We are a young dam-inspection company, and two research partners are waiting for our first vehicles.
We need a tethered underwater robot with thrusters that clings to a concrete dam face and films it.

1. It swims to the face on its own, holds on, and travels up, down and sideways without turning round.
2. It resists a pull of at least 250 N away from the wall.
3. On the wall it makes 0.2 m/s and crosses formwork steps of 2 mm.
4. Two cameras with two lights film two strips at once. Their centres are at least 700 mm apart, at a constant 250 to 400 mm from the wall.
5. It works in fresh water to 20 m, IP68, and is proved at 3 bar. Water may be 5 °C; a parked van reaches 50 °C.
6. Our shore supply gives 72 V and at most 20 A. The tether is 50 m long and 9 mm thick, with 0.7 ohm in its power loop. The robot may draw 1110 W continuously. People will pull on the tether's strength member with up to 350 N.
7. Two people carry it: under 40 kg. It fits a crate of 1150 x 650 x 1050 mm inside. It is lowered on two hooks, and either one alone must bear it with trapped water, 370 N.
8. If power fails it rises slowly and upright, with 1 to 5 N of lift.
9. A thruster, camera or light is changed at the waterside without opening the electronics.
10. The partners will keep moving cameras and adding gear, so positions must change without remaking the structure.
11. We need two a year. It is a middle-priced product: cost matters, but a lost vehicle costs more.
12. Our workshop and its suppliers machine, cut, bend, weld, cast, mould, print and rout metals and plastics, and build electronics.

**Design reasoning**

**What the wall asks for**

1. The governing loads are 250 N of hold, 3 bar of water, 370 N on one hook and 350 N on the tether. x runs along the wall, y away from it, z up.

2. **Suction from moving water, not thrust alone.** A thruster that suits the power budget gives about 22.5 N. Thrust alone would need 250 / 22.5, so twelve thrusters, and four more to move. At 24 V x 3.8 A each in open water, these sixteen take 1459 W, over the 1110 W allowed. A sealed rubber skirt holds well but drags: at a friction of 0.5, 250 N of hold costs 125 N to move. So four thrusters each draw water through a 10 mm gap between the wall and a flat 190 mm ring. With 10 l/s through the gap, the pressure drop from radius 40 to 95 mm pulls about 70 N, before losses and on top of the thrust. I count on 85 N each, 340 N in all, still to be tested.

3. **Free casters keep the gap.** Fixed wheels would scrub sideways: 0.3 x 340 = 102 N, against 45 N from two thrusters. Driven wheels would add shaft seals, and the robot must swim anyway. Four swivelling 50 mm acetal wheels stand at x = ±280, z = 90 and 600. Should every plate reach 113 N, a lower wheel carries up to 452 x 0.57 x 0.54 = 139 N, when the wheels trail diagonally; their design load is 250 N, for which the M8 stem is still to be worked out. The wheel trails by 30 mm, so its two swivel bearings, 8.5 mm apart, see 139 x 30 / 8.5 = 491 N each. A plain bush could bind under that couple.

4. **Two thrusters for heave, two for sway.** Diving at 0.2 m/s needs about 6 N for drag (0.25 m², coefficient 1.2), 8 N for axle friction (0.2 x 3/25 x 340) and 2.5 N against the lift. Rails and casters stand in the heave jets, so I expect 35 N of the pair's 45 N.

5. **Steps are crossed with less suction.** A 25 mm wheel radius needs 0.43 of its load to climb 2 mm. On the way down the two leading wheels carry 0.59 of the suction, so 340 N would take 86 N, more than either pair has. The controller therefore eases the plates to 25 N each, which needs 25 N.

**A frame that the partners can rearrange**

6. A welded frame would have fewer joints, but each new camera position would mean cutting it. I use 20 x 20 slotted 6063-T6 bar: 60 pieces in seventeen lengths, with bought corner brackets. The body is 840 x 300 x 680 mm.

7. Each suction thruster hangs in a bridge between two cross bars, so its pull twists neither. Its can slides in its clamp bands, which sets the gap from 5 to 20 mm.

8. **Cameras above the body.** Inside the frame, 700 mm of spacing puts them at x = ±350, where the heave thrusters stand at ±338. On a raised 1010 mm rail they sit 820 mm apart and look over the deck. Their windows are 329 mm from the wall, and the casters hold that distance.

**One thruster, eight times**

9. A brushed 24 V motor drives the propeller directly: 0.18 N m at 5000 rpm and 4.5 A. On the wall the propeller needs about 0.155 N m, and seals and bearings 0.025. That uses the whole rating, so the controller limits the current and I accept about 4850 rpm.

10. The motor sits in a sealed 6061-T6 can with two lip seals on a hardened 420 shaft. The 78 mm propeller runs in an 80 mm throat. Biconvex blades work both ways, and left and right hands are paired.

**Power and dry space**

11. Sending 24 V down the tether could deliver at most 24² / (4 x 0.7) = 206 W. So 72 V comes down, and a converter on board makes 24 V at up to 50 A. Eight motors and the rest take 37 A. The tether then carries 15.4 A and loses 10.8 V.

12. The housing is an acrylic tube, 140 x 128 x 540 mm. Even reckoned as endlessly long it buckles only at 2 x 3000 / 0.86 x (6/134)³ = 0.63 MPa, or 6 bar. The converter lies on an aluminium end cap, which passes its heat to the water.

13. Twelve leads end in underwater plugs on the other cap. Motors, lights and cameras have different keys. Leads are tied along the bars, clear of the propellers.

14. The tether enters a grip at the plates' middle, since a pull at the top rail would tip the robot off at about 130 N. The grip's screws stand on both sides of the tether, so it sits on two short posts between the rear rails. The strength member is spliced to a steel eye on the rear post below. The cable beyond hangs slack to its plug.

**Floating up, lifting out**

15. About 13.8 litres of 150 kg/m³ closed-cell foam lift 13.8 x 0.85 x 9.81 = 115 N, most of it high in the frame. Four steel blocks, each 0.6 N in water, sit low and come off for trimming.

16. A 3 mm stainless lifting eye lies under each boom. 370 N acts 18 mm outside the boom's edge on a section 50 mm wide: 6660 / 75 = 89 MPa, against 205 MPa at yield.

**Making two a year**

- Bars: sawn to length. No part needs a mould.
- Cans, noses, caps, shafts, wheels and camera bodies: turned, with milling where needed.
- Propellers, ducts, collars, clamps and bridges: PA12 powder printing. It forms the blades directly, but their edges must be 0.8 mm thick.
- Flat aluminium, stainless and ABS pieces: laser cut. Suction plates and housing saddles: routed.
- Floats: sawn from foam block; the deck float is routed.
- Bought: brackets, slot nuts, motors, bearings, seals, glands, underwater plugs, converter, camera and LED modules.

**Putting it together**

1. Build the frame and strap the empty tube into its saddles.
2. Build the thrusters on the bench. Fit the sway pair, the cross bars, the front float and the suction thrusters with their plates.
3. Fit the wheel carriage, the casters and the heave pair.
4. Add the other floats, then the top front rail that closes the frame, the booms, the camera frame, the cameras and the lights.
5. Add guards, tether eye and ballast. Slide the electronics in from the right and the power cap from the left.
6. Plug in and tie the leads, lay in the tether, and trim in fresh water.

For service the tube stays put. The power cap comes out 200 mm on a loop of cable, its plugs are parted, and the tray leaves on the right.

**Check against the brief**

- Swimming, and travel in every direction: provided for; to be tested.
- 250 N of hold: 340 N estimated for a pull in line with the plates' middle; to be tested. Missed far from that line and on steps: at the top rail about 340 x 210 / 550 = 130 N tips the robot off, and while it crosses a step only 100 N is left. The tether's grip therefore sits at the plates' middle, x = 0 and z = 330, on two short posts between the two rear rails, and its eye on the rear post below. The tether pulls against the whole 340 N, and on a step against 100 N; how the robot hangs when hauled in from there, and whether the tether rubs on the top rail or the camera rail, have to be tested. Keeping 250 N on a step would take 250 x 0.59 x 0.43 = 63 N of push, more than either pair has.
- 0.2 m/s: about 17 N needed against 35 N; to be tested on rough concrete.
- 2 mm steps: 25 N, and about 5 N for friction and lift, against 35 N; to be tested.
- Cameras: met, 820 mm apart (at least 700) and 329 mm from the wall (250 to 400).
- 20 m, IP68, 3 bar: the tube has margin by calculation; every seal is to be tested.
- 5 to 50 °C: to be tested. Rubber washers under the camera window's nuts take up the body's growth. The housing's tie rods have none, though at 50 °C the tube outgrows them by about 0.9 mm; their load is to be worked out.
- Supply: not shown. 15.4 x 72 = 1109 W of 1110 W, and 19.8 A of 20 A at peak, assume a converter efficiency of 94%; if the chosen unit has less, the motors' current limits must come down.
- Tether pull of 350 N: the eye takes it, at 350 x 23 / 58.5 = 138 MPa of 205 even if pulled straight off its post, and the plug does not; splice and slot screws are to be tested.
- Mass: 34 kg estimated; to be weighed.
- Crate: met, about 1024 x 560 x 950 mm with camera leads, in 1150 x 650 x 1050 mm. The tether comes off first: plug, ties, grip and eye.
- One hook: the eye is at 89 MPa; the two brackets that hold each boom need a sum before release, and the lift is to be proof-tested.
- Rising upright: about 2.5 N estimated; to be trimmed and tested.
- Waterside changes: the housing stays shut, since every lead has its own plug. Suction and sway thrusters slide out of their clamp bands, the heave pair comes off with its holders, and each camera or light by two screws; ties are cut and clips opened. Reaching the clamp screws is to be tried.
- Rearranging: met for positions, by the slots. All twelve sockets are taken, so powered gear needs another port.
- Cost: not costed.

A trade-off I accept: the printed bridges let the plates sink about 1 mm under load. Still open: the thruster cans have no leak probe, and unless the motor's current betrays a leak in time, they need one. The motors have no torque to spare on the wall; if propeller and seals take more than 0.18 N m, the pitch must come down or the motor grow. The converter's pin pattern must be checked against the chosen unit's data sheet.

A question to you: is it enough if the robot resists 250 N at the tether, and 100 N for the moment in which it crosses a step?

design.py (build123d, millimetres) builds the pieces and their assembly, and ends with product, the parts list, where each made piece names the folder of its shop programs. Its other words: bodies: what moves as one, the first standing still; joins: how the copies of a body hold; joints: a tree, each at 0 in the pose drawn; cables: drawn only; order: each copy with the way it comes from, and how far; show: about six seconds of the product at work; yearly: how many are made in a year; spec: the ratings, loads, sizes and flows of such a product; drives: what moves each axis; balances: it walks, flies, swims or balances. Part 1 of 4:

FILE: design.py
"""Wall-clinging underwater inspection robot. x runs along the wall, the wall lies at -y, z is up."""

import math
from collections import defaultdict

from build123d import *


# ---------------------------------------------------------------- frame
BAR = 20  # slotted profile 20 x 20, slot 6, for M5 hammer nuts
HALF = BAR / 2
SLOT, LIP, SLOT_ROOM, SLOT_DEPTH = 6, 1.6, 11.4, 6
CORE, END_THREAD = 4.2, 15  # core hole, and the depth of its M5 thread
WIDTH, DEPTH, HEIGHT = 840, 300, 680
SIDE_X, INNER_X = WIDTH / 2 - HALF, WIDTH / 2 - BAR
FRONT_Y, MID_Y, REAR_Y = HALF, 120, DEPTH - HALF  # the three rows of posts
BOTTOM_Z, TOP_Z = HALF, HEIGHT - HALF
CORNER_H = 210  # the four short front corners
CROSS_Z = {"low": 90, "heave": 315, "high": 410, "float": 600}  # cross bars between the middle posts
BOOM_X, BOOM_Z = 165, HEIGHT + HALF  # the two bars that carry the camera frame
GANTRY_W, GANTRY_Y, GANTRY_Z = 1010, 450, 930  # the camera rail
STRUT_Y, GUARD_Y = 320, 290  # the front uprights, and the tips of the guard bars
BRACKET, BRACKET_W, BRACKET_T, BRACKET_SCREW = 28, 18, 3.5, 18

# ---------------------------------------------------------------- thrusters: where they sit
SUCTION_X, SUCTION_Z = 125, (490, 170)
PLATE_Y, WALL_GAP = -15, 10  # the plates' face, and its distance from the wall: 5 to 20 by sliding each can in its bands
HEAVE_X = 338
SWAY_Z = (558, 102)

# ---------------------------------------------------------------- thruster, along z from the mouth to the tail
PLATE_D, PLATE_BORE, PLATE_T = 190, 95, 5
PLATE_SCREW_R, PLATE_SCREW_ANGLES, PLATE_SINK = 62, (55, 125, 270), 6.8  # ISO 10642 M3
THROAT, DUCT_D, DUCT_Z, DUCT_WAIST, DUCT_END = 80, 94, 8, 38, 58
DUCT_HUB_D, DUCT_HUB_END, DUCT_ARMS, ARM_T = 55, 82, 4, 4
COLLAR_D, COLLAR_T = 134, 6
SLEEVE_D, SLEEVE_END, SLEEVE_SCREW_Z = 101, 26, 19  # where the collar goes over the duct
PROP_D, PROP_PITCH, PROP_BLADES = 78, 33, 3  # at rated speed 23 N for 0.125 N m in open water; on the wall 85 N for 0.155 N m at 4850 rpm
HUB_D, HUB_Z, HUB_END, BLADE_Z = 26, 10, 31, 20
BLADE, BLADE_EDGE = [(9, 20, 4.5), (19, 18, 3.2), (30, 13, 1.9), (40, 8, 1)], 0.8  # radius, chord and thickness of biconvex foils, which work both ways; their round edges are the thinnest that nylon powder forms
HUB_WASHER = (4.3, 20, 1.5)  # penny washer M4; the nut clamps it on the shaft's shoulder, and the hub lies between it and the pin
CAN_D, CAN_Z, CAN_END, THRUSTER_L = 48, 66, 196, 200
CAN_BORE, BULKHEAD_Z = 41, 92
MOUTH_D, MOUTH_REACH, MOUTH_RAMP = 42.6, 3, 2.2  # both mouths are wider than the O-rings, to this far past the screws
MOTOR_D, MOTOR_L, MOTOR_SHAFT_L, MOTOR_TAGS = 40, 71, 16, 5
MOTOR_Z, MOTOR_PILOT, MOTOR_SCREW_R = 96, 15, 14  # the motor's face
MOTOR_RATED, MOTOR_PEAK, MOTOR_RPM = 0.18, 0.22, 5000  # N m at 4.5 A and at 5.5 A, of which seals and bearings take 0.025
SPIGOT_D, RING_ROOT, RING_W = CAN_BORE - 0.06, 37.8, 2.7  # O-ring 37 x 2, squeezed 20%
NECK_D = MOUTH_D - 0.1  # of nose and tail cap, under the screws
NOSE_Z, NOSE_D, NOSE_END, NOSE_SCREW_Z, NOSE_RING_Z = 33, 26, 88, 74, 81
SEAL_D, SEAL_W, SEAL_Z, NOSE_NECK = 16, 7, (41, 48), 13  # the backs of two lip seals 7 x 16 x 7, with grease between them
BALL_D, BALL_W, BALL_Z = 19, 6, (50, 63)  # two bearings 698
BALL_SEAT = BALL_D + 0.01  # H7: the outer rings slide in by hand
CIRCLIP_Z, CIRCLIP_D, CIRCLIP_W = BALL_Z[1] + BALL_W, 20, 1.1  # groove for DIN 472 19 x 1
SHAFT_Z, SHAFT_END, SHAFT_M, SHAFT_THREAD = 0, 78, 4, 8.8
HUB_SEAT, LAND_D, JOURNAL_D = 5.5, 7, 8  # the shaft steps up, so that the lips clear thread and pin hole, and the bearings the lips' land
SHAFT_COLLAR, STUB_D, CENTRE_HOLE, SHAFT_RAMP = 10.5, 5.7, 2, 2  # the stub floats in the coupling
MOTOR_SHAFT_D = 6
PIN_D, PIN_L, PIN_Z = 2, 12, (29, 74)  # drive pins of propeller and coupling
COUPLING_D, COUPLING_Z, COUPLING_L = 14, 71, 21
COUPLING_SLOT, SET_SCREW_Z = (2.4, 6), 86
TAIL_Z, TAIL_RING_Z, TAIL_ROOM, TAIL_FLOOR = 178, 181, 18, 188
TAIL_SCREW_Z, TAIL_SINK = 190, 7.4  # ISO 10642 M3, sunk under the can's skin
RADIAL_SCREWS, TAIL_SCREWS, RADIAL_THREAD = (45, 135, 225, 315), (30, 150, 270), 6.5
HOLDER_H, HOLDER_AT = 70, 123  # from the bar to the axis, and along the axis
BAND_D, BAND_W, BAND_GAP = 58, 26, 18
EAR_Y, EAR_W, SLIT = 34, 12, 2
FOOT_L, FOOT_T, FOOT_SCREW = 88, 10, 34
SPACER_D, SPACER_HOLE = 10, 10.2  # in plastic feet the screws clamp metal spacers M5 x 10
FOOT_WASHER, FOOT_SINK = (5.3, 12.5, 1), 13  # BS 4320 form C
BRIDGE_W, BRIDGE_PLAY = 16, 0.3  # a suction thruster hangs between two cross bars, so that its pull twists neither
BRIDGE_H = {"Top bridge": CROSS_Z["float"] - HALF - SUCTION_Z[0], "Bottom bridge": CROSS_Z["heave"] - HALF - SUCTION_Z[1]}

# ---------------------------------------------------------------- wheel carriage
CARRIAGE_Y, CARRIAGE_T, STAY_X = 36, 12, 216
SIDE_Z, LEG_X = (280, 455), 280  # the ends of a carriage side, and its slanted leg
STAY_D, BARREL_D, BARREL_L = 10, 22, 85
PLUG_D, PLUG_L, PLUG_PIN = 6, 10, 5  # the ends of stays and rods, each with a cross pin
ROD_Z, ROD_SCREW = (362, 334, 306), 8.5  # the clamp screws stand this far beside a rod
CENTRE_T, CENTRE_BAR_Z, CENTRE_HEAD, CENTRE_SCREW_X = 3, 240, (84, 28), (34, 17, 13)
ROD_PAD_T, ROD_PAD_W, ROD_RIB_T, ROD_PINCH = 17, 36, 16, 0.3  # the block behind the centre plate
CASTER_X, CASTER_Z = 280, (CROSS_Z["float"], CROSS_Z["low"])
CASTER_POST = (70, 130)  # top, bottom
ARM_BOLTS, ARM_REACH = (28, 48), 60  # from the swivel to the arm's bolts, and to its stay
WHEEL_D, WHEEL_W, TRAIL = 50, 23.4, 30  # the tread is a zone of a ball, so it swivels on a point
WHEEL_HUB_D, WHEEL_HUB_W = 12, 25.4
WHEEL_Z = CARRIAGE_Y - PLATE_Y + WALL_GAP - WHEEL_D / 2
STEM_D, AXLE_D, AXLE_THREAD, WHEEL_BORE = 8, 6, 5, 6.15  # the acetal runs on the axle, a shoulder screw ISO 7379
SWIVEL_D, SWIVEL_W, SWIVEL_FLANGE, SWIVEL_FLANGE_T = 22, 7, 25, 1.5  # two bearings F608
SWIVEL_SEAT = SWIVEL_D - 0.01  # M7
SHIM_T, CROWN_R, CHEEK_T, FORK_GAP, FORK_EYE = 1.5, 14, 4, 26, 8
SWIVEL_H = 2 * (SHIM_T + SWIVEL_W)
CROWN_Z = SHIM_T + SWIVEL_FLANGE_T
FLANGE_PLAY = 0.5  # under the flange of the bearing next to the wheel, so that the stem clamps only inner rings and shims
CROWN_T = SWIVEL_H - SWIVEL_FLANGE_T - FLANGE_PLAY - CROWN_Z

# ---------------------------------------------------------------- electronics housing
HOUSING_Y, HOUSING_Z = 207, 340
TUBE_D, TUBE_BORE, TUBE_L = 140, 128, 540  # as the tube is sold, give or take 1.2
TUBE_SEAT, TUBE_SEAT_L = 131, 21  # both ends are bored to size for the O-rings
CAP_D, CAP_T, CAP_SPIGOT, CAP_ROOM, CAP_WALL, CAP_THREAD = 168, 6, 20, 112, 12, 6
CAP_FLATS = 143  # the caps pass between the middle and the rear posts
CAP_SPIGOT_D = TUBE_SEAT - 0.2
CAP_RING_ROOT, CAP_RING_W, CAP_RING_Z = 125.1, 3.9, (-8, -16.5)  # O-rings 124 x 3.5, squeezed 16%
TIE_R, TIE_L = 77, TUBE_L + 2 * CAP_T + 14  # four rods M4
GLAND_R, GLAND_H = 44, 19
GLAND_M, TETHER_M, GLAND_PITCH, GLAND_THREAD = 12, 16, 1.5, 12  # glands and bulkhead sockets M12 x 1.5, the tether's M16 x 1.5, long thread
LEAD_SOCKET_H, LEAD_SOCKET_HEX, LEAD_PLUG_H, TETHER_PLUG_H = 16, 6, 46, 62  # heights over the cap
LEAD_LOCK_M, TETHER_LOCK_M, KEY_W, KEY_H = 14, 22, 1.4, 1.2  # the locking sleeves' threads, and the keys in a socket
KEYS = {"Lead": (0, 90), "Light": (0, 120), "Camera": (0, 150), "Tether": (0,)}  # a motor's, light's or camera's plug enters only its own kind of socket
SOCKETS = {"Lead": range(75, 300, 30), "Light": (15, 345), "Camera": (45, 315)}  # their angles on the gland cap
PORT_M, PORT_PITCH = 10, 1  # vent plug and depth sensor M10 x 1
BRICK, BRICK_HOLES, BRICK_ROW, BRICK_GRID = (61, 58, 13), (50.8, 48.3), 24.15, 2.54  # DOSA half brick
BRICK_INPUT = {"+in": (7, 2), "on/off": (3, 1), "case": (-3, 1), "-in": (-7, 2)}  # steps of the grid along x as seen from the pin side, and diameter
BRICK_OUTPUT = {"-out": (-7, 2), "-sense": (-3, 1), "trim": (0, 1), "+sense": (3, 1), "+out": (7, 2)}
BRICK_PINS = {name: (steps * BRICK_GRID, s * BRICK_ROW, d) for s, row in ((-1, BRICK_INPUT), (1, BRICK_OUTPUT)) for name, (steps, d) in row.items()}
POWER, POWER_CORNER, PIN_PLAY = (108, 76), 11, 0.3  # the board on the brick's pins; its corners are cut to pass the tube
POWER_SPACER = (3.2, 6, 3)  # room for the solder joints under the board
POWER_PLUGS = {"feed": (39, -23, 0), "link": (-38, -23, 90), "depth": (-38, 28, 90),
               "driver 1": (45, 4, 90), "driver 2": (45, 22, -90), "service": (-43, 6, -90)}  # x, y and angle; the last three are parted for service
FEED_PEG_D, FEED_PEGS = 3, [(-6.17, -3), (6.17, -3)]  # of the Mega-Fit header 2 x 1
XT60, XT60_PITCH, XT60_PIN, XT60_LEG, XT60_WALL = (15.5, 8.1, 8), 7.2, 3.5, 4.2, 0.9  # each half is twice this high, and they overlap by half
SERVICE, SERVICE_NOSE, SERVICE_GRIP, SERVICE_PITCH, SERVICE_PIN = (24.6, 7.4, 10), (21, 5.6, 7), 7, 3, 0.7  # Micro-Fit 3.0, 2 x 7
SERVICE_LATCH_W, SERVICE_CATCH_Z, SERVICE_BARB = 4, 6, 0.7
LEAK, LEAK_AT = (14, 7, 3), (0, -58)  # the leak probe sits at the foot of the tray ring
SADDLE_X, SADDLE_T, SADDLE_R = 180, 20, 85
SADDLE_BOLT, STRAP_CROWN = 78, 76  # the straps are flattened to clear the cross bars
CLAMP_BOLT, CLAMP_EAR, CLAMP_GAP, CLAMP_FILLET, TIE_NOTCH = 97, 11, 2, 4, 7
REAR_RAIL_Z = (HOUSING_Z + SADDLE_BOLT, HOUSING_Z - SADDLE_BOLT)
FLOOR_X = TUBE_L / 2 + CAP_T - CAP_WALL
TRAY_T, TRAY_Y, TRAY_W, TRAY_X, TRAY_END = 3, 12, 100, (-130, 212), -155
TRAY_NECK, TRAY_TAIL, TRAY_FLANGE = 48, 28, 32
TRAY_RING_SCREWS = [(-3, 0), (-14, 0)]
TRAY_SCREWS = [(u, v) for u, _ in TRAY_RING_SCREWS for v in (-16, 16)]
TRAY_RING_D, TRAY_RING_T, TRAY_RING_RIM, TRAY_RING_SPOKE = 125.5, 5, 8, 16  # it passes the tightest raw bore
LOOM_R, LOOM, LOOM_X, LOOM_ANGLES = 47, (11.6, 9.6), -200, range(300, 541, 40)  # the service loop: its radius, its section, and where its turn begins
SERVICE_PULL = 200  # the loop lets the power cap come this far out, with slack to spare
LOOM_STRAP, LOOM_HEAD, LOOM_HOLE, LOOM_HOLE_PITCH = (3.6, 1.1), (6, 6, 4.4), 5, 15  # the tie that holds it to the tray ring
STANDOFF, BOARD_T, BOARD_HOLE, BOARD_EDGE = 8, 1.6, 3.2, 5
DRIVER, DRIVER_X = (110, 90), (150, 30)
DRIVER_POWER, DRIVER_SIGNAL, MOTOR_PLUG = (-48, 0), (46, 0), (24, 37)  # sockets, the last mirrored both ways
MOTOR_LANES = {105: (0, 1, 27), 135: (0, -1, 33), 165: (1, 1, 41), 75: (1, -1, 34)}  # by socket: driver, its end, height
CONTROL, CONTROL_X = (90, 90), -80
CONTROL_PLUGS = {"camera 1": (-38, 26), "light 1": (-38, 9), "light 2": (-38, -9), "camera 2": (-38, -26), "power": (-20, -20),
                 "tether": (-10, 38), "depth": (16, -38), "leak": (-4, -38), "driver 1": (37, 18), "driver 2": (37, -18)}

# ---------------------------------------------------------------- cameras and lights
CAMERA_X, CAMERA_Z = 410, 870
CAMERA_L, CAMERA_D, CAMERA_REAR_D, CAMERA_REAR_L = 168, 62, 76, 44
WINDOW_D, WINDOW_T, CAMERA_TIE_R, CAMERA_TIES = 78, 8, 34, (30, 150, 270)
CAMERA_BORE, CAMERA_SEAT, CAMERA_ROOM, CAMERA_FLOOR = 50, 46, 30, 154
WINDOW_SPIGOT_D, WINDOW_END = CAMERA_BORE - 0.2, 16  # the window plugs into the bore, so its seal owes nothing to the rods
WINDOW_RING_ROOT, WINDOW_RING_Z = 46.8, 11  # O-ring 46 x 2, squeezed 20% across the bore
CUSHION, CUSHION_SET = (3.2, 7, 3), 0.5  # rubber under each nut, set one turn, takes up the 0.23 by which the body shrinks at 5 C and the 0.34 it grows at 55
CAMERA_ROD_OUT = 9  # the rods stand out this far, and go as deep into the body
LIGHT_LIP, LIP_H = 65, 1.6  # seats of face O-rings of 2 mm cord, squeezed 20%
CAMERA_THREAD = {2: 7, 3: 10, 4: 10}  # depth, by size
SENSOR, SENSOR_HOLES, SENSOR_H = 32, 28, 6  # board camera
CAMERA_MOUNT = CAMERA_L - CAMERA_REAR_L / 2
BLOCK_W, BLOCK_H, BLOCK_BOLT, BLOCK_SCREW = 62, 22, 22, 16
LIGHT_X, LIGHT_Y, LIGHT_D, LIGHT_BORE, LIGHT_H = 468, 395, 70, 60, 44
LIGHT_PLATE_D, LIGHT_BASE_T, LIGHT_LID_T, LIGHT_TIE_R, BOOT_L = 88, 10, 6, 38, 44
TONGUE_W, TONGUE_BOLT = 50, 15  # the base's way to its rail
HEAT_BLOCK, HEAT_Y, HEAT_SCREW, HEAT_THREAD = (40, 12, 30), -12, 15, 6
LED_SCREW, LED_Z, LED_THREAD = 7, 14, 7.5

# ---------------------------------------------------------------- floats, boxes, trim, tether
FLOAT_T, DECK_T = 50, 20
MID_FLOAT, SIDE_FLOAT, DECK_FLOAT = (350, 278, FLOAT_T), (220, 190, FLOAT_T), (740, 256, DECK_T)
JET_X, DECK_CORNER = 245, 6  # outboard of this and ahead of the side floats the deck is open, for the heave jets
LIFT_Y, LIFT_REACH, LIFT_BORE, LIFT_BOLT = 175, 28, 13, 15  # an eye under each boom, over the centre of mass
LIFT_PLATE, LIFT_WINDOW = (50, 50, 3), (72, 60)  # the deck has room for eye and hook
KEEL_FLOAT, KEEL_FLOAT_AT = (56, 116, FLOAT_T), (342, 158)
FRONT_FLOAT = (370, 50, FLOAT_T)
FLOAT_HOLE, MID_FLOAT_BOLT, SIDE_FLOAT_BOLT, KEEL_FLOAT_BOLT, FRONT_FLOAT_BOLT = 6, 110, 60, 15, 150
BOX, FLOOD_PORT, FLOOD_PORT_AT = (140, CORNER_H, 50), (55, 22), (-30, 0)
BOX_WALL, BOX_PLATE_T, BOX_SCREW, BOX_SEAT, BOX_BOSS = 2.4, 3, 65, 40.5, 16
BOX_HOLES = [(x, y) for x in (FRONT_Y - BOX[0] / 2, MID_Y - BOX[0] / 2) for y in (-BOX_SCREW, BOX_SCREW)]
BUMPER, BUMPER_SINK = (35, CORNER_H, 25), 11.2  # ISO 10642 M5
PANEL = (MID_Y + HALF - BUMPER[0], CORNER_H)
PANEL_HOLES = [(x, y) for x in (-35, 15) for y in (HALF - CORNER_H / 2, CORNER_H / 2 - HALF)]
BALLAST, BALLAST_X = (45, 20, 10), range(224, 328, 52)  # blocks of 0.6 N in water on each half of the rear bottom rail, taken off or moved to trim
TRIM, TRIM_X, TRIM_BOLT = (60, 20, 5), 228, 20
TETHER_D, TETHER_X, LEAD_D, TAIL_D = 9, 0, 6, 4
GRIP_W, GRIP_BOLT, GRIP_Y, GRIP_THROAT_Z = 68, 25, 25, -13  # each screw has its own short post
GRIP_Z = sum(SUCTION_Z) / 2  # at the plates' middle, so that a pull on the tether meets their whole suction
GRIP_BORE, GRIP_LAND, GRIP_MOUTH = TETHER_D - 0.2, 10, 23  # the mouth flares so that the tether bends on three diameters
GRIP_OUTSIDE = [(19, -31), (19, -9), (48, 5), (48, 9.5)]
BREAKOUT_D, BREAKOUT_L, BREAKOUT_TAIL, BREAKOUT_Z = 24, 40, 20, 220
ROPE_D, ROPE_R, ROPE_POTTED = 3, 8.8, 30  # the tether's strength member, where it leaves the breakout
EYE, EYE_T, EYE_Z, EYE_BOLT = (50, 50), 3, 140, 15
EYE_HOLE, EYE_BORE = (23, 0), 16  # for a snap bush
CLIP_BORE, CLIP_SCREW, CLIP_WALL = 15, 15.5, 1.4  # cable clips
CLIP_X = (-230, -60, 110, 260)
TIE_Z, TIE_STRAP, TIE_HEAD, TIE_TAIL = 472, (4.8, 1.3), (8, 7.9, 5.6), 36  # the cable tie on the right rear post
TIED = {"Cable tie": (LEAD_D, 2), "Single tie": (LEAD_D, 1), "Double tie": (LEAD_D, 2), "Tether tie": (TETHER_D, 1)}  # the leads under each, and how many
LEAD_RUN = 24  # a lead runs straight at a gland, tie or clip for this far to its next corner
SUCTION_TIE_X, PAIR_TIE_X = (-100, 50), (150, 290)  # on the rear rails: the left suction lead alone, then both
HEAVE_TIE_X, HIGH_TIE_X = (-305, 335), (-188, -62, 62, 188, 285)  # on the high cross bar: each heave lead's first, then the left one's way across
SWAY_CLIP_X, SWAY_TIE_Z = (180, 330), ((535, 459), (190,))  # on the float bar and the low bar, then on the right middle post and rear post
TETHER_TIE_X = (-220, -310)  # on the lower rear rail

X, Y, Z = Vector(1, 0, 0), Vector(0, 1, 0), Vector(0, 0, 1)
UP = (Align.CENTER, Align.CENTER, Align.MIN)
DOWN = (Align.CENTER, Align.CENTER, Align.MAX)
PITCH = {2: 0.4, 3: 0.5, 4: 0.7, 5: 0.8, 6: 1, 8: 1.25}
CLEAR = {2: 2.4, 3: 3.4, 4: 4.5, 5: 5.5}


# ================================================================ shared features
def at(point, z=Z, x=None):
    return Plane(origin=point, z_dir=z, x_dir=x).location


def polar(r, angle):
    return r * math.cos(math.radians(angle)), r * math.sin(math.radians(angle))


def radial(r, angle, z):
    """A place on a cylinder, with its own z pointing outward."""
    return at((*polar(r, angle), z), (*polar(1, angle), 0), Z)


def corners(w, h):
    return [(x * w / 2, y * h / 2) for x in (-1, 1) for y in (-1, 1)]


def board_holes(size):
    return corners(size[0] - 2 * BOARD_EDGE, size[1] - 2 * BOARD_EDGE)


def half_section(outside, bore=None):
    """The half section of a round piece; both lists hold (diameter, z) with z rising."""
    bore = bore or [(0, outside[0][1]), (0, outside[-1][1])]
    with BuildSketch(Plane.XZ) as section:
        Polygon(*[(d / 2, z) for d, z in [*outside, *reversed(bore)]], align=None)
    return section.sketch


def groove(root, outer, z, width):
    with BuildPart() as ring:
        revolve(half_section([(outer, z), (outer, z + width)], [(root, z), (root, z + width)]), Axis.Z)
    return ring.part


def drill_depth(m, depth):
    return depth + 3 * PITCH[m]


def blind_hole(d, depth):
    with BuildPart() as hole:
        revolve(half_section([(0, -depth - 0.3 * d), (d, -depth), (d, 1)], [(0, 1)]), Axis.Z)
    return hole.part


def tapped_hole(m, depth):
    """A blind thread, with three pitches of core hole under it."""
    with BuildPart() as hole:
        add(blind_hole(m - PITCH[m], drill_depth(m, depth)))
        with Locations((0, 0, 1)):
            Cylinder(m / 2, depth + 1, align=DOWN)
    return hole.part


def countersunk_hole(d, sink, depth):
    with BuildPart() as hole:
        revolve(half_section([(d, -depth), (d, (d - sink) / 2), (sink + 2, 1)]), Axis.Z)
    return hole.part


# ================================================================ frame bars
def profile_outline():
    root = SLOT_ROOM / 2 - 2.8
    flank = [(SLOT / 2, HALF), (SLOT / 2, HALF - LIP), (SLOT_ROOM / 2, HALF - LIP), (SLOT_ROOM / 2, HALF - 2 * LIP), (root, HALF - SLOT_DEPTH)]
    face = [(HALF - 0.8, HALF), *flank, *[(-x, y) for x, y in reversed(flank)], (0.8 - HALF, HALF)]
    return [turn(x, y) for turn in (lambda x, y: (x, y), lambda x, y: (-y, x), lambda x, y: (-x, -y), lambda x, y: (y, -x)) for x, y in face]


BAR_LENGTH = {
    "Long rail": 2 * INNER_X,
    "Side rail": DEPTH,
    "Post": HEIGHT - 2 * BAR,
    "Corner post": CORNER_H - BAR,
    "Corner rail": MID_Y - FRONT_Y - BAR,
    "Rear post": REAR_RAIL_Z[1] - HALF - BAR,
    "Grip post": REAR_RAIL_Z[0] - REAR_RAIL_Z[1] - BAR,
    "Centre bar": REAR_Y - HALF - CARRIAGE_Y - CARRIAGE_T / 2 + STAY_D / 2,
    "Carriage bar": MID_Y - HALF - CARRIAGE_Y - CARRIAGE_T,
    "Caster bar": MID_Y - HALF - CARRIAGE_Y - CARRIAGE_T - BAR,
    "Top caster post": CASTER_POST[0],
    "Bottom caster post": CASTER_POST[1],
    "Boom": GANTRY_Y + HALF,
    "Upright": GANTRY_Z - BOOM_Z - BAR,
    "Light rail": GANTRY_W / 2 - BOOM_X - HALF,
    "Camera rail": GANTRY_W,
    "Guard bar": GANTRY_Y - HALF - GUARD_Y,
}


def profile_bar(name, tapped=False):
    with BuildPart() as bar:
        with BuildSketch():
            Polygon(*profile_outline(), align=None)
            Circle(CORE / 2, mode=Mode.SUBTRACT)
        extrude(amount=BAR_LENGTH[name])
        if tapped:
            Cylinder(2.5, END_THREAD, align=UP, mode=Mode.SUBTRACT)  # M5 in the core hole
    return bar.part


def make_long_rail():
    return profile_bar("Long rail")


def make_side_rail():
    return profile_bar("Side rail")


def make_post():
    return profile_bar("Post")


def make_corner_post():
    return profile_bar("Corner post")


def make_corner_rail():
    return profile_bar("Corner rail")


def make_rear_post():
    return profile_bar("Rear post")


def make_grip_post():
    return profile_bar("Grip post")


def make_centre_bar():
    return profile_bar("Centre bar", tapped=True)


def make_carriage_bar():
    return profile_bar("Carriage bar", tapped=True)


def make_caster_bar():
    return profile_bar("Caster bar")


def make_top_caster_post():
    return profile_bar("Top caster post")


def make_bottom_caster_post():
    return profile_bar("Bottom caster post")


def make_boom():
    return profile_bar("Boom")


def make_upright():
    return profile_bar("Upright")


def make_light_rail():
    return profile_bar("Light rail")


def make_camera_rail():
    return profile_bar("Camera rail")


def make_guard_bar():
    return profile_bar("Guard bar")


# ================================================================ thruster
CAN_OUTSIDE = [(CAN_D - 1, CAN_Z), (CAN_D, CAN_Z + 0.5), (CAN_D, CAN_END - 0.5), (CAN_D - 1, CAN_END)]
FRONT_MOUTH_Z, REAR_MOUTH_Z = NOSE_SCREW_Z + MOUTH_REACH, TAIL_SCREW_Z - MOUTH_REACH
CAN_FRONT_BORE = [(MOUTH_D + 1, CAN_Z), (MOUTH_D, CAN_Z + 1), (MOUTH_D, FRONT_MOUTH_Z), (CAN_BORE, FRONT_MOUTH_Z + MOUTH_RAMP), (CAN_BORE, BULKHEAD_Z), (MOTOR_PILOT, BULKHEAD_Z)]
CAN_REAR_BORE = [(MOTOR_PILOT, MOTOR_Z), (CAN_BORE, MOTOR_Z), (CAN_BORE, REAR_MOUTH_Z - MOUTH_RAMP), (MOUTH_D, REAR_MOUTH_Z), (MOUTH_D, CAN_END - 1), (MOUTH_D + 1, CAN_END)]


def make_can():
    with BuildPart() as can:
        revolve(half_section(CAN_OUTSIDE, CAN_FRONT_BORE + CAN_REAR_BORE), Axis.Z)
        with Locations(*[(*polar(MOTOR_SCREW_R, a), BULKHEAD_Z) for a in TAIL_SCREWS]):
            Cylinder(CLEAR[3] / 2, MOTOR_Z - BULKHEAD_Z, align=UP, mode=Mode.SUBTRACT)
        with Locations(*[radial(CAN_D / 2, a, NOSE_SCREW_Z) for a in RADIAL_SCREWS]):
            Cylinder(CLEAR[3] / 2, 8, mode=Mode.SUBTRACT)
        with Locations(*[radial(CAN_D / 2, a, TAIL_SCREW_Z) for a in TAIL_SCREWS]):
            add(countersunk_hole(CLEAR[3], TAIL_SINK, 4), mode=Mode.SUBTRACT)
    return can.part


NOSE_CONE = [(NOSE_D - 1, NOSE_Z), (NOSE_D, NOSE_Z + 0.5), (NOSE_D, NOSE_Z + 5), (CAN_D, CAN_Z - 3)]
NOSE_SPIGOT = [(CAN_D, CAN_Z), (NECK_D, CAN_Z), (NECK_D, FRONT_MOUTH_Z - 0.2), (SPIGOT_D, FRONT_MOUTH_Z + 0.6), (SPIGOT_D, NOSE_END - 1), (SPIGOT_D - 1, NOSE_END)]
NOSE_SEAL_BORE = [(SEAL_D + 0.6, NOSE_Z), (SEAL_D, NOSE_Z + 0.8), (SEAL_D, SEAL_Z[1]), (NOSE_NECK, SEAL_Z[1])]
NOSE_BALL_BORE = [(NOSE_NECK, BALL_Z[0]), (BALL_SEAT, BALL_Z[0]), (BALL_SEAT, NOSE_END - 1), (BALL_D + 1, NOSE_END)]


def make_nose():
    with BuildPart() as nose:
        revolve(half_section(NOSE_CONE + NOSE_SPIGOT, NOSE_SEAL_BORE + NOSE_BALL_BORE), Axis.Z)
        add(groove(RING_ROOT, CAN_D, NOSE_RING_Z, RING_W), mode=Mode.SUBTRACT)
        add(groove(NOSE_NECK, CIRCLIP_D, CIRCLIP_Z, CIRCLIP_W), mode=Mode.SUBTRACT)
        with Locations(*[radial(NECK_D / 2, a, NOSE_SCREW_Z) for a in RADIAL_SCREWS]):
            add(tapped_hole(3, RADIAL_THREAD), mode=Mode.SUBTRACT)
    return nose.part


TAIL_SPIGOT = [(SPIGOT_D - 1, TAIL_Z), (SPIGOT_D, TAIL_Z + 1), (SPIGOT_D, REAR_MOUTH_Z - 0.6), (NECK_D, REAR_MOUTH_Z + 0.2), (NECK_D, CAN_END), (CAN_D, CAN_END)]
TAIL_FLANGE = [(CAN_D, THRUSTER_L - 1.5), (CAN_D - 3, THRUSTER_L)]
TAIL_BORE = [(TAIL_ROOM, TAIL_Z), (TAIL_ROOM, TAIL_FLOOR), (GLAND_M, TAIL_FLOOR), (GLAND_M, THRUSTER_L)]


def make_tail_cap():
    with BuildPart() as cap:
        revolve(half_section(TAIL_SPIGOT + TAIL_FLANGE, TAIL_BORE), Axis.Z)
        add(groove(RING_ROOT, CAN_D, TAIL_RING_Z, RING_W), mode=Mode.SUBTRACT)
        with Locations(*[radial(NECK_D / 2, a, TAIL_SCREW_Z) for a in TAIL_SCREWS]):
            add(tapped_hole(3, RADIAL_THREAD), mode=Mode.SUBTRACT)
    return cap.part


SHAFT_TIP = [(SHAFT_M - 1, SHAFT_Z), (SHAFT_M, SHAFT_Z + 0.5), (SHAFT_M, HUB_Z), (HUB_SEAT, HUB_Z), (HUB_SEAT, HUB_END)]
SHAFT_LAND = [(LAND_D, HUB_END + SHAFT_RAMP), (LAND_D, SEAL_Z[1])]
SHAFT_FRONT = [(JOURNAL_D, SEAL_Z[1] + SHAFT_RAMP), (JOURNAL_D, BALL_Z[0] + BALL_W), (SHAFT_COLLAR, BALL_Z[0] + BALL_W)]
SHAFT_REAR = [(SHAFT_COLLAR, BALL_Z[1]), (JOURNAL_D, BALL_Z[1]), (JOURNAL_D, CIRCLIP_Z), (STUB_D, CIRCLIP_Z + 1.5), (STUB_D, SHAFT_END - 0.5), (STUB_D - 1, SHAFT_END)]


def make_propeller_shaft():
    with BuildPart() as shaft:  # the tip is threaded M4; the lips' land is hardened and ground
        revolve(half_section(SHAFT_TIP + SHAFT_LAND + SHAFT_FRONT + SHAFT_REAR, [(CENTRE_HOLE, SHAFT_Z), (0, SHAFT_Z + CENTRE_HOLE * 0.866), (0, SHAFT_END)]), Axis.Z)
        with Locations(*[at((0, 0, z), X) for z in PIN_Z]):
            Cylinder(PIN_D / 2, PIN_L, mode=Mode.SUBTRACT)
    return shaft.part


def chamfered(d, z0, z1, c=0.5):
    return [(d - 2 * c, z0), (d, z0 + c), (d, z1 - c), (d - 2 * c, z1)]


COUPLING_OUTSIDE = chamfered(COUPLING_D, COUPLING_Z, COUPLING_Z + COUPLING_L)


def make_coupling():
    with BuildPart() as coupling:
        revolve(half_section(COUPLING_OUTSIDE, [(MOTOR_SHAFT_D, COUPLING_Z), (MOTOR_SHAFT_D, COUPLING_Z + COUPLING_L)]), Axis.Z)
        with Locations((0, 0, COUPLING_Z)):
            Box(COUPLING_D, *COUPLING_SLOT, align=UP, mode=Mode.SUBTRACT)
        with Locations(radial(0, 90, SET_SCREW_Z)):
            Cylinder(1.5, COUPLING_D, align=UP, mode=Mode.SUBTRACT)  # M3
    return coupling.part


def foil(chord, thickness):
    end = (chord - BLADE_EDGE) / 2
    with BuildSketch() as section:
        with BuildLine():
            for s in (-1, 1):
                ThreePointArc((-end, s * BLADE_EDGE / 2), (0, s * thickness / 2), (end, s * BLADE_EDGE / 2))
                ThreePointArc((s * end, -BLADE_EDGE / 2), (s * chord / 2, 0), (s * end, BLADE_EDGE / 2))
        make_face()
    return section.sketch


def propeller(hand):
    with BuildPart() as blade:
        for r, chord, thickness in BLADE:
            with BuildSketch(Plane(origin=(r, 0, BLADE_Z), x_dir=Y, z_dir=X)):
                add(foil(chord, thickness), rotation=hand * math.degrees(math.atan(PROP_PITCH / (2 * math.pi * r))))
        loft()
        Cylinder(PROP_D / 2, HUB_END, align=UP, mode=Mode.INTERSECT)
    with BuildPart() as screw:
        revolve(half_section(chamfered(HUB_D, HUB_Z, HUB_END, 1.5)), Axis.Z)
        with PolarLocations(0, PROP_BLADES):
            add(blade.part)
        Hole(HUB_SEAT / 2 + 0.1)
        with Locations((0, 0, PIN_Z[0] - PIN_D / 2 - 0.02)):
            Box(PIN_L + 1, PIN_D + 0.3, HUB_END, align=UP, mode=Mode.SUBTRACT)
    return screw.part


def make_right_propeller():
    return propeller(1)


def make_left_propeller():
    return propeller(-1)


def make_duct():
    wall = [(THROAT + 2, DUCT_Z), (THROAT, DUCT_Z + 2), (THROAT, DUCT_WAIST), (THROAT + 7, DUCT_END)]
    skin = [(DUCT_D - 2, DUCT_Z), (DUCT_D, DUCT_Z + 1), (DUCT_D, DUCT_WAIST), (DUCT_D - 2, DUCT_END)]
    hub = [(CAN_D + 0.3, CAN_Z - 2), (CAN_D + 0.3, DUCT_HUB_END - 0.8), (CAN_D + 1.5, DUCT_HUB_END)]
    with BuildPart() as arm:
        with BuildSketch(Plane.XZ):
            Polygon((CAN_D / 2 + 1.5, CAN_Z - 1), (THROAT / 2 + 2.5, DUCT_WAIST + 4), (DUCT_D / 2 - 2, DUCT_WAIST + 4), (DUCT_D / 2 - 2, DUCT_END + 3), (CAN_D / 2 + 1.5, DUCT_HUB_END - 1), align=None)
        extrude(amount=ARM_T / 2, both=True)
    with BuildPart() as duct:
        revolve(half_section(skin, wall), Axis.Z)
        revolve(half_section([(DUCT_HUB_D - 3, CAN_Z - 2), (DUCT_HUB_D, CAN_Z + 2), (DUCT_HUB_D, DUCT_HUB_END)], hub), Axis.Z)
        with PolarLocations(0, DUCT_ARMS):
            add(arm.part)
        with Locations(*[radial(DUCT_HUB_D / 2, a, NOSE_SCREW_Z) for a in RADIAL_SCREWS]):
            Cylinder(CLEAR[3] / 2, 10, mode=Mode.SUBTRACT)
        with Locations(*[radial(DUCT_D / 2, a, SLEEVE_SCREW_Z) for a in TAIL_SCREWS]):
            Cylinder(1.15, 16, mode=Mode.SUBTRACT)  # pilots for the collar's screws
    return duct.part


def make_collar():
    outside = [(PLATE_BORE - 0.4, 0), (PLATE_BORE - 0.4, PLATE_T), (COLLAR_D, PLATE_T), (COLLAR_D, PLATE_T + COLLAR_T), (SLEEVE_D, PLATE_T + COLLAR_T), (SLEEVE_D, SLEEVE_END)]
    bore = [(THROAT + 2, 0), (THROAT, 1), (THROAT, DUCT_Z), (DUCT_D + 0.4, DUCT_Z), (DUCT_D + 0.4, SLEEVE_END - 1), (DUCT_D + 2, SLEEVE_END)]
    with BuildPart() as collar:
        revolve(half_section(outside, bore), Axis.Z)
        with Locations(*PLATE_SCREWS):
            Hole(CLEAR[3] / 2)
        with Locations(*[radial(SLEEVE_D / 2, a, SLEEVE_SCREW_Z) for a in TAIL_SCREWS]):
            Cylinder(1.6, 10, mode=Mode.SUBTRACT)
    return collar.part


PLATE_SCREWS = [polar(PLATE_SCREW_R, a) for a in PLATE_SCREW_ANGLES]


def make_suction_plate():
    with BuildPart() as plate:
        with BuildSketch():
            Circle(PLATE_D / 2)
            Circle(PLATE_BORE / 2, mode=Mode.SUBTRACT)
        extrude(amount=PLATE_T)
        with Locations(*[at((*p, 0), -Z) for p in PLATE_SCREWS]):
            add(countersunk_hole(CLEAR[3], PLATE_SINK, PLATE_T + 1), mode=Mode.SUBTRACT)
    return plate.part


BAND_Z = [s * (BAND_GAP + BAND_W) / 2 for s in (-1, 1)]


def pedestal(root, width):
    """From root, a list of (y, z) by a bar that runs along x, up to the bands."""
    reach = BAND_GAP / 2 + BAND_W
    with BuildPart() as leg:
        with BuildSketch(Plane.YZ):
            Polygon((-CAN_D / 2 - 6, -reach), (-CAN_D / 2 - 1, -reach), (-CAN_D / 2 - 1, reach), (-CAN_D / 2 - 6, reach), *root, align=None)
        extrude(amount=width / 2, both=True)
    return leg.part


def foot(width=BAR + 6):
    """It stands on a bar's face, z = 0."""
    with BuildPart() as pad:
        Box(FOOT_L, width, FOOT_T, align=UP)
        with Locations((-FOOT_SCREW, 0), (FOOT_SCREW, 0)):
            Hole(SPACER_HOLE / 2)
    return pad.part


def slit_bands():
    with BuildPart() as bands:
        with BuildSketch(*[Plane.XY.offset(z) for z in BAND_Z]):
            Circle(BAND_D / 2)
            Rectangle(EAR_W, EAR_Y + 5, align=(Align.CENTER, Align.MIN))
            Circle(CAN_D / 2 + 0.1, mode=Mode.SUBTRACT)
            Rectangle(SLIT, BAND_D, align=(Align.CENTER, Align.MIN), mode=Mode.SUBTRACT)
        extrude(amount=BAND_W / 2, both=True)
        with Locations(*[at((0, EAR_Y, z), X) for z in BAND_Z]):
            Cylinder(CLEAR[4] / 2, EAR_W, mode=Mode.SUBTRACT)
    return bands.part


def make_holder():
    with BuildPart() as holder:
        add(pedestal([(FOOT_T - HOLDER_H, HALF), (FOOT_T - HOLDER_H, -HALF)], BAR))
        with Locations(at((0, -HOLDER_H, 0), Y, X)):
            add(foot())
        add(slit_bands())
        with Locations(*[at((0, -HOLDER_H, s * (HALF + 1.6)), Y, X) for s in (-1, 1)]):
            Box(FOOT_L / 2, 2.8, 2, align=DOWN)  # lips on both flanks of the bar
    return holder.part


def bridge_leg(height):
    """It ends on a cross bar, height from the axis, and its foot is screwed to that bar's front."""
    end, front = BRIDGE_PLAY - height, -HALF - FOOT_T
    with BuildPart() as leg:
        add(pedestal([(end, HALF), (end, front)], BRIDGE_W))
        with Locations((0, -height - HALF, front)):
            add(foot(BAR))
        with BuildSketch(Plane.XY.offset(front)):
            Polygon((-FOOT_L / 2, -height), (FOOT_L / 2, -height), (BRIDGE_W / 2, BAR - height), (-BRIDGE_W / 2, BAR - height), align=None)
        extrude(amount=FOOT_T)
    return leg.part


def bridge(name):
    """A leg below, a leg above, and the slit at the side; it gauges the distance between its two cross bars."""
    with BuildPart() as holder:
        add(bridge_leg(HOLDER_H))
        add(slit_bands(), rotation=(0, 0, 90))
        add(bridge_leg(BRIDGE_H[name]), rotation=(0, 0, 180))
    return holder.part


def make_top_bridge():
    return bridge("Top bridge")


def make_bottom_bridge():
    return bridge("Bottom bridge")


# ================================================================ wheel carriage
SOCKET_L = PLUG_L + 1
SIDE_BOLTS = [(0, CROSS_Z["high"]), (LEG_X - STAY_X, CROSS_Z["heave"])]
SIDE_SOCKETS = [((0, SIDE_Z[0], 0), (0, -1, 0)), ((0, SIDE_Z[1], 0), (0, 1, 0)), *[((-HALF, z, 0), (-1, 0, 0)) for z in ROD_Z]]
SIDE_PINS = [(x - u * PLUG_PIN, y - v * PLUG_PIN) for (x, y, _), (u, v, _) in SIDE_SOCKETS]


def make_carriage_side():
    """x points outboard from the stays, y is the height."""
    (_, high), (leg, low) = SIDE_BOLTS
    with BuildPart() as side:
        with BuildSketch() as outline:
            Polygon((-HALF, SIDE_Z[0]), (HALF, SIDE_Z[0]), (HALF, high - 48), (leg - HALF, low - HALF), (leg + HALF, low - HALF), (leg + HALF, low + HALF),
                    (HALF, high - 16), (HALF, SIDE_Z[1]), (-HALF, SIDE_Z[1]), align=None)
            fillet(outline.vertices(), 3)
        extrude(amount=CARRIAGE_T / 2, both=True)
        with Locations(*SIDE_BOLTS):
            Hole(CLEAR[5] / 2)
        with Locations(*[at(point, out) for point, out in SIDE_SOCKETS]):
            add(blind_hole(PLUG_D, SOCKET_L), mode=Mode.SUBTRACT)
        with Locations(*SIDE_PINS):
            Hole(PIN_D / 2)
    return side.part


ARM_SOCKET = (STAY_X - CASTER_X, -ARM_REACH, 0)
ARM_PIN = (ARM_SOCKET[0], PLUG_PIN - ARM_REACH)


def make_caster_arm():
    """The swivel is the origin, x points outboard, and the stay comes in from -y."""
    stay = ARM_SOCKET[0]
    with BuildPart() as arm:
        with BuildSketch() as outline:
            Polygon((stay - 9, -ARM_REACH), (12, -ARM_REACH), (12, 12), (-HALF, 12), (-20, -22), (stay - 9, 18 - ARM_REACH), align=None)
            fillet(outline.vertices(), 4)
        extrude(amount=CARRIAGE_T / 2, both=True)
        Hole(STEM_D / 2)  # M8
        with Locations(*[(0, -y) for y in ARM_BOLTS]):
            Hole(CLEAR[5] / 2)
        with Locations(at(ARM_SOCKET, -Y)):
            add(blind_hole(PLUG_D, SOCKET_L), mode=Mode.SUBTRACT)
        with Locations(ARM_PIN):
            Hole(PIN_D / 2)
    return arm.part


UPPER_STAY_L = CASTER_Z[0] - ARM_REACH - SIDE_Z[1]
LOWER_STAY_L = SIDE_Z[0] - CASTER_Z[1] - ARM_REACH
ROD_L = 2 * (STAY_X - HALF)


def plugged(length, body=None):
    """A rod from z = 0 to length, with a plug at each end."""
    d = PLUG_D - 0.05
    return [(d - 1, -PLUG_L), (d, 0.5 - PLUG_L), (d, 0), *(body or [(STAY_D, 0), (STAY_D, length)]), (d, length), (d, length + PLUG_L - 0.5), (d - 1, length + PLUG_L)]


UPPER_STAY = plugged(UPPER_STAY_L)
LOWER_STAY = plugged(LOWER_STAY_L, [(BARREL_D - 2, 0), (BARREL_D, 1), (BARREL_D, BARREL_L - 3), (STAY_D, BARREL_L), (STAY_D, LOWER_STAY_L)])
CROSS_ROD = plugged(ROD_L)


def plug_pins(profile):
    return profile[0][1] + PLUG_L - PLUG_PIN, profile[-1][1] - PLUG_L + PLUG_PIN


def pinned_rod(profile):
    with BuildPart() as rod:
        revolve(half_section(profile), Axis.Z)
        with Locations(*[at((0, 0, z), X) for z in plug_pins(profile)]):
            Cylinder(PIN_D / 2, PIN_L, mode=Mode.SUBTRACT)
    return rod.part


def make_upper_stay():
    return pinned_rod(UPPER_STAY)


def make_lower_stay():
    return pinned_rod(LOWER_STAY)


def make_cross_rod():
    return pinned_rod(CROSS_ROD)


CENTRE_SCREWS = [(s * x, z) for s in (-1, 1) for x, z in
                 ((CENTRE_SCREW_X[0], ROD_Z[0] + ROD_SCREW), (CENTRE_SCREW_X[0], ROD_Z[0] - ROD_SCREW),
                  (CENTRE_SCREW_X[1], ROD_Z[0] + ROD_SCREW), (CENTRE_SCREW_X[2], ROD_Z[2] + ROD_SCREW))]
ROD_BLOCK_DEPTH = MID_Y - HALF - CARRIAGE_Y - (CARRIAGE_T - STAY_D) / 2


def make_centre_plate():
    top, knee, (w, h) = ROD_Z[0], ROD_Z[2], CENTRE_HEAD
    flank = [(8, CENTRE_BAR_Z - 9), (10, knee - 14), (18, knee - 6), (26, top - h / 2), (w / 2, top - h / 2), (w / 2, top + h / 2)]
    with BuildPart() as plate:
        with BuildSketch() as outline:
            Polygon(*flank, *[(-x, y) for x, y in reversed(flank)], align=None)
            fillet(outline.vertices(), 3)
        extrude(amount=CENTRE_T)
        with BuildSketch() as window:
            Polygon((-13, knee + 14), (13, knee + 14), (16, top - 20), (0, top + 7), (-16, top - 20), align=None)
            fillet(window.vertices(), 2.5)
        extrude(amount=CENTRE_T, mode=Mode.SUBTRACT)
        with Locations(*CENTRE_SCREWS):
            Hole(CLEAR[3] / 2)
        with Locations((0, CENTRE_BAR_Z)):
            Hole(CLEAR[5] / 2)
    return plate.part


def make_rod_block():
    """The centre plate, on z = 0, pinches the cross rods into its grooves; its foot stands on the heave bar."""
    top, knee, heel = ROD_Z[0], ROD_Z[2] - ROD_SCREW, CROSS_Z["heave"]
    with BuildPart() as block:
        with BuildSketch(Plane.XY.offset(-ROD_PINCH)):
            with Locations((0, top)):
                RectangleRounded(*CENTRE_HEAD, 3)
                Rectangle(ROD_PAD_W, top - knee, align=(Align.CENTER, Align.MAX))
        extrude(amount=ROD_PINCH - ROD_PAD_T)
        with BuildSketch(Plane.YZ):
            Polygon((knee, -ROD_PAD_T), (heel - HALF, FOOT_T - ROD_BLOCK_DEPTH), (heel + HALF, FOOT_T - ROD_BLOCK_DEPTH), (top, -ROD_PAD_T), align=None)
        extrude(amount=ROD_RIB_T / 2, both=True)
        with Locations((0, heel, -ROD_BLOCK_DEPTH)):
            add(foot())
        with BuildSketch(Plane.YZ):
            with Locations(*[(z, 0) for z in ROD_Z]):
                SlotOverall(2 * STAY_D, STAY_D + 0.6, rotation=90)
        extrude(amount=CENTRE_HEAD[0], both=True, mode=Mode.SUBTRACT)
        with Locations(*CENTRE_SCREWS):
            Cylinder(CLEAR[3] / 2, ROD_PAD_T, align=DOWN, mode=Mode.SUBTRACT)
    return block.part

FORK_W = FORK_GAP + 2 * CHEEK_T


def fork_outline():
    with BuildSketch(Plane.XZ) as outline:
        neck = SWIVEL_H + 2
        Polygon((-CROWN_R, CROWN_Z), (CROWN_R, CROWN_Z), (CROWN_R, neck), (TRAIL + FORK_EYE, WHEEL_Z - 5), (TRAIL + FORK_EYE, WHEEL_Z + 14), (-CROWN_R, neck), align=None)
        fillet([v for v in outline.vertices() if v.X > TRAIL], FORK_EYE - 1)
        fillet([v for v in outline.vertices() if abs(v.X - CROWN_R) + abs(v.Y - neck) < 0.01], 9)
    return outline.sketch


def make_fork():
    """z points to the wall, the wheel trails along x."""
    with BuildPart() as fork:
        extrude(fork_outline(), amount=FORK_W / 2, both=True)
        with Locations((0, 0, CROWN_Z + CROWN_T)):
            Box(4 * TRAIL, FORK_GAP, 2 * WHEEL_Z, align=UP, mode=Mode.SUBTRACT)
        Hole(SWIVEL_SEAT / 2)
        with Locations(at((TRAIL, 0, WHEEL_Z), Y)):
            Cylinder(AXLE_D / 2, FORK_W, align=UP, mode=Mode.SUBTRACT)
            Cylinder(AXLE_THREAD / 2, FORK_W, align=DOWN, mode=Mode.SUBTRACT)  # M5
    return fork.part


def make_wheel():
    with BuildPart() as wheel:
        with BuildSketch(Plane.XZ):
            Circle(WHEEL_D / 2)
            Rectangle(WHEEL_D, WHEEL_W, mode=Mode.INTERSECT)
            Rectangle(WHEEL_HUB_D, WHEEL_HUB_W)
            split(bisect_by=Plane.YZ.offset(WHEEL_BORE / 2))
        revolve(axis=Axis.Z)
    return wheel.part


# ================================================================ electronics housing
TUBE_MOUTH = [(TUBE_BORE, TUBE_L / 2 - TUBE_SEAT_L - 3), (TUBE_SEAT, TUBE_L / 2 - TUBE_SEAT_L), (TUBE_SEAT, TUBE_L / 2 - 3), (TUBE_SEAT + 2, TUBE_L / 2)]


def make_housing_tube():
    with BuildPart() as tube:
        revolve(half_section([(TUBE_D, -TUBE_L / 2), (TUBE_D, TUBE_L / 2)], [(d, -z) for d, z in reversed(TUBE_MOUTH)] + TUBE_MOUTH), Axis.Z)
    return tube.part


CAP_PLUG = [(CAP_SPIGOT_D - 1.6, -CAP_SPIGOT), (CAP_SPIGOT_D, 1.5 - CAP_SPIGOT), (CAP_SPIGOT_D, 0), (CAP_D - 1, 0), (CAP_D, 0.5)]
CAP_RIM = [(CAP_D, CAP_T - 1), (CAP_D - 2, CAP_T)]
CAP_FLOOR = CAP_T - CAP_WALL
CAP_RECESS = [(CAP_ROOM, -CAP_SPIGOT), (CAP_ROOM, CAP_FLOOR), (0, CAP_FLOOR), (0, CAP_T)]
TIES = [polar(TIE_R, a) for a in RADIAL_SCREWS]
GLANDS = [polar(GLAND_R, a) for a in sorted(a for angles in SOCKETS.values() for a in angles)]
TETHER_PORT, VENT_PORT, DEPTH_PORT = (0, GLAND_R), (GLAND_R, 0), (0, -GLAND_R)


def end_cap():
    """The tube's end lies on z = 0 and the water is at +z."""
    with BuildPart() as cap:
        revolve(half_section(CAP_PLUG + CAP_RIM, CAP_RECESS), Axis.Z)
        for z in CAP_RING_Z:
            add(groove(CAP_RING_ROOT, TUBE_D, z, CAP_RING_W), mode=Mode.SUBTRACT)
        Box(CAP_FLATS, CAP_D + 1, 2 * CAP_SPIGOT + 1, mode=Mode.INTERSECT)
        with Locations(*TIES):
            Hole(CLEAR[4] / 2)
    return cap.part


def make_gland_cap():
    with BuildPart() as cap:
        add(end_cap())
        with Locations(*GLANDS):
            Hole(GLAND_M / 2)
        with Locations(*[at((*p, CAP_FLOOR), -Z) for p in TRAY_SCREWS]):
            add(tapped_hole(3, CAP_THREAD), mode=Mode.SUBTRACT)
    return cap.part


def make_power_cap():
    with BuildPart() as cap:
        add(end_cap())
        with Locations(TETHER_PORT):
            Hole(TETHER_M / 2)
        with Locations(VENT_PORT, DEPTH_PORT):
            Hole(PORT_M / 2)
        with Locations(*[at((*p, CAP_FLOOR), -Z) for p in corners(*BRICK_HOLES)]):
            add(tapped_hole(3, CAP_THREAD), mode=Mode.SUBTRACT)
    return cap.part


SADDLE_BACK = REAR_Y - HALF - HOUSING_Y


def clamp_outline(back=None):
    """Half a ring on +x with two ears, and notches for the tie rods; back: a flat foot at this x, else a flat crown."""
    with BuildSketch() as outline:
        Circle(SADDLE_R)
        Rectangle(2 * CLAMP_EAR, 2 * (CLAMP_BOLT + 8))
        if back:
            Rectangle(2 * back, 2 * (SADDLE_BOLT + HALF - 1))
        fillet([v for v in outline.vertices() if v.X > 1 and SADDLE_BOLT < abs(v.Y) < CLAMP_BOLT and v.X < CLAMP_EAR + 1], CLAMP_FILLET)
        if back:
            fillet([v for v in outline.vertices() if abs(v.X - back) < 0.01 and abs(v.Y) < SADDLE_BOLT], CLAMP_FILLET)
        Circle(TUBE_D / 2, mode=Mode.SUBTRACT)
        for x, y in TIES:
            SlotCenterPoint((x / 2, y), (x, y), TIE_NOTCH, mode=Mode.SUBTRACT)
        split(bisect_by=Plane.YZ.offset(CLAMP_GAP / 2))
        if not back:
            split(bisect_by=Plane.YZ.offset(STRAP_CROWN), keep=Keep.BOTTOM)
    return outline.sketch


def housing_clamp(back=None):
    with BuildPart() as clamp:
        extrude(clamp_outline(back), amount=SADDLE_T / 2, both=True)
        with Locations(*[at((0, s * CLAMP_BOLT, 0), X) for s in (-1, 1)]):
            Cylinder(CLEAR[4] / 2, CLAMP_EAR, align=UP, mode=Mode.SUBTRACT)
    return clamp.part


def make_strap():
    return housing_clamp()


def make_saddle():
    with BuildPart() as saddle:
        add(housing_clamp(SADDLE_BACK))
        with Locations(*[at((0, s * SADDLE_BOLT, 0), -X) for s in (-1, 1)]):
            CounterBoreHole(SPACER_HOLE / 2, FOOT_SINK / 2, SADDLE_BACK - FOOT_T, SADDLE_BACK)
    return saddle.part


TRAY_HOLES = [(x + u, v) for x, size in (*[(x, DRIVER) for x in DRIVER_X], (CONTROL_X, CONTROL)) for u, v in board_holes(size)]
TRAY_ENDS = [(TRAY_END + 2 * TRAY_T, -1, TRAY_TAIL, TRAY_RING_SCREWS), (FLOOR_X - 2 * TRAY_T, 1, TRAY_NECK, TRAY_SCREWS)]  # where each bend starts


def tray_outline(left, right):
    flank = [(left, -TRAY_TAIL / 2), (TRAY_X[0], -TRAY_TAIL / 2), (TRAY_X[0], -TRAY_W / 2), (TRAY_X[1], -TRAY_W / 2), (TRAY_X[1], -TRAY_NECK / 2), (right, -TRAY_NECK / 2)]
    with BuildSketch() as outline:
        Polygon(*flank, *[(x, -y) for x, y in reversed(flank)], align=None)
        fillet([v for v in outline.vertices() if left + 1 < v.X < right - 1], 4)
    return outline.sketch


def make_tray():
    """The boards stand on z = 0; a flange rises at each end."""
    with BuildPart() as tray:
        extrude(tray_outline(*[end[0] for end in TRAY_ENDS]), amount=-TRAY_T, dir=Z)
        for x, out, width, screws in TRAY_ENDS:
            with BuildSketch(Plane(origin=(x, 0, TRAY_T), x_dir=X * out, z_dir=-Y * out)):
                Circle(2 * TRAY_T)
                Circle(TRAY_T, mode=Mode.SUBTRACT)
                Rectangle(2 * TRAY_T, 2 * TRAY_T, align=(Align.MIN, Align.MAX), mode=Mode.INTERSECT)
                with Locations((TRAY_T, 0)):
                    Rectangle(TRAY_T, TRAY_FLANGE - TRAY_T, align=Align.MIN)
            extrude(amount=width / 2, both=True)
            with Locations(*[at((x + out * TRAY_T, v, TRAY_Y - u), X * out) for u, v in screws]):
                Cylinder(CLEAR[3] / 2, TRAY_T, align=UP, mode=Mode.SUBTRACT)
        with Locations(*TRAY_HOLES):
            Hole(CLEAR[3] / 2)
    return tray.part


LOOM_HOLES = [(s * LOOM_HOLE_PITCH / 2 - LOOM_R, 0) for s in (-1, 1)]


def make_tray_ring():
    with BuildPart() as ring:
        with BuildSketch():
            Circle(TRAY_RING_D / 2)
        extrude(amount=TRAY_RING_T)
        with BuildSketch() as windows:
            Circle(TRAY_RING_D / 2 - TRAY_RING_RIM)
            Rectangle(TRAY_RING_D, TRAY_RING_SPOKE, mode=Mode.SUBTRACT)
            fillet(windows.vertices(), 4)
        extrude(amount=TRAY_RING_T, mode=Mode.SUBTRACT)
        with Locations(*LOOM_HOLES):
            Hole(LOOM_HOLE / 2)
        with Locations(*TRAY_RING_SCREWS):
            Hole(CLEAR[3] / 2)
    return ring.part


def bare_board(size):
    with BuildPart() as board:
        with BuildSketch():
            Rectangle(*size)
            with Locations(*board_holes(size)):
                Circle(BOARD_HOLE / 2, mode=Mode.SUBTRACT)
        extrude(amount=BOARD_T)
    return board.part


def make_driver_board():
    return bare_board(DRIVER)


def make_control_board():
    return bare_board(CONTROL)


def power_socket(name):
    x, y, angle = POWER_PLUGS[name]
    return Pos(x, y, BOARD_T) * Rot(0, 0, angle)


def make_power_board():
    with BuildPart() as board:
        with BuildSketch() as outline:
            Rectangle(*POWER)
            chamfer(outline.vertices(), POWER_CORNER)
        extrude(amount=BOARD_T)
        with Locations(*corners(*BRICK_HOLES)):
            Hole(BOARD_HOLE / 2)
        for x, y, d in BRICK_PINS.values():
            with Locations((x, y)):
                Hole((d + PIN_PLAY) / 2)
        with Locations(power_socket("driver 1"), power_socket("driver 2")), GridLocations(XT60_PITCH, 0, 2, 1):
            Hole((XT60_LEG + PIN_PLAY) / 2)
        with Locations(power_socket("feed")), Locations(*FEED_PEGS):
            Hole(FEED_PEG_D / 2)
        with Locations(power_socket("service")), GridLocations(SERVICE_PITCH, SERVICE_PITCH, 7, 2):
            Hole((SERVICE_PIN + PIN_PLAY) / 2)
    return board.part


# ================================================================ camera and light
CAMERA_STEP = CAMERA_L - CAMERA_REAR_L
CAMERA_BARREL = [(CAMERA_D - 1, WINDOW_T), (CAMERA_D, WINDOW_T + 0.5), (CAMERA_D, CAMERA_STEP), (CAMERA_REAR_D, CAMERA_STEP)]
CAMERA_BACK = [(CAMERA_REAR_D, CAMERA_L - 4), (CAMERA_REAR_D - 8, CAMERA_L)]
CAMERA_MOUTH = [(CAMERA_BORE + 1.4, WINDOW_T), (CAMERA_BORE, WINDOW_T + 2), (CAMERA_BORE, CAMERA_SEAT), (CAMERA_ROOM, CAMERA_SEAT)]
CAMERA_INSIDE = [*CAMERA_MOUTH, (CAMERA_ROOM, CAMERA_FLOOR), (GLAND_M, CAMERA_FLOOR), (GLAND_M, CAMERA_L)]
WINDOW_RIM = [(WINDOW_D - 1, 0), (WINDOW_D, 0.5)]
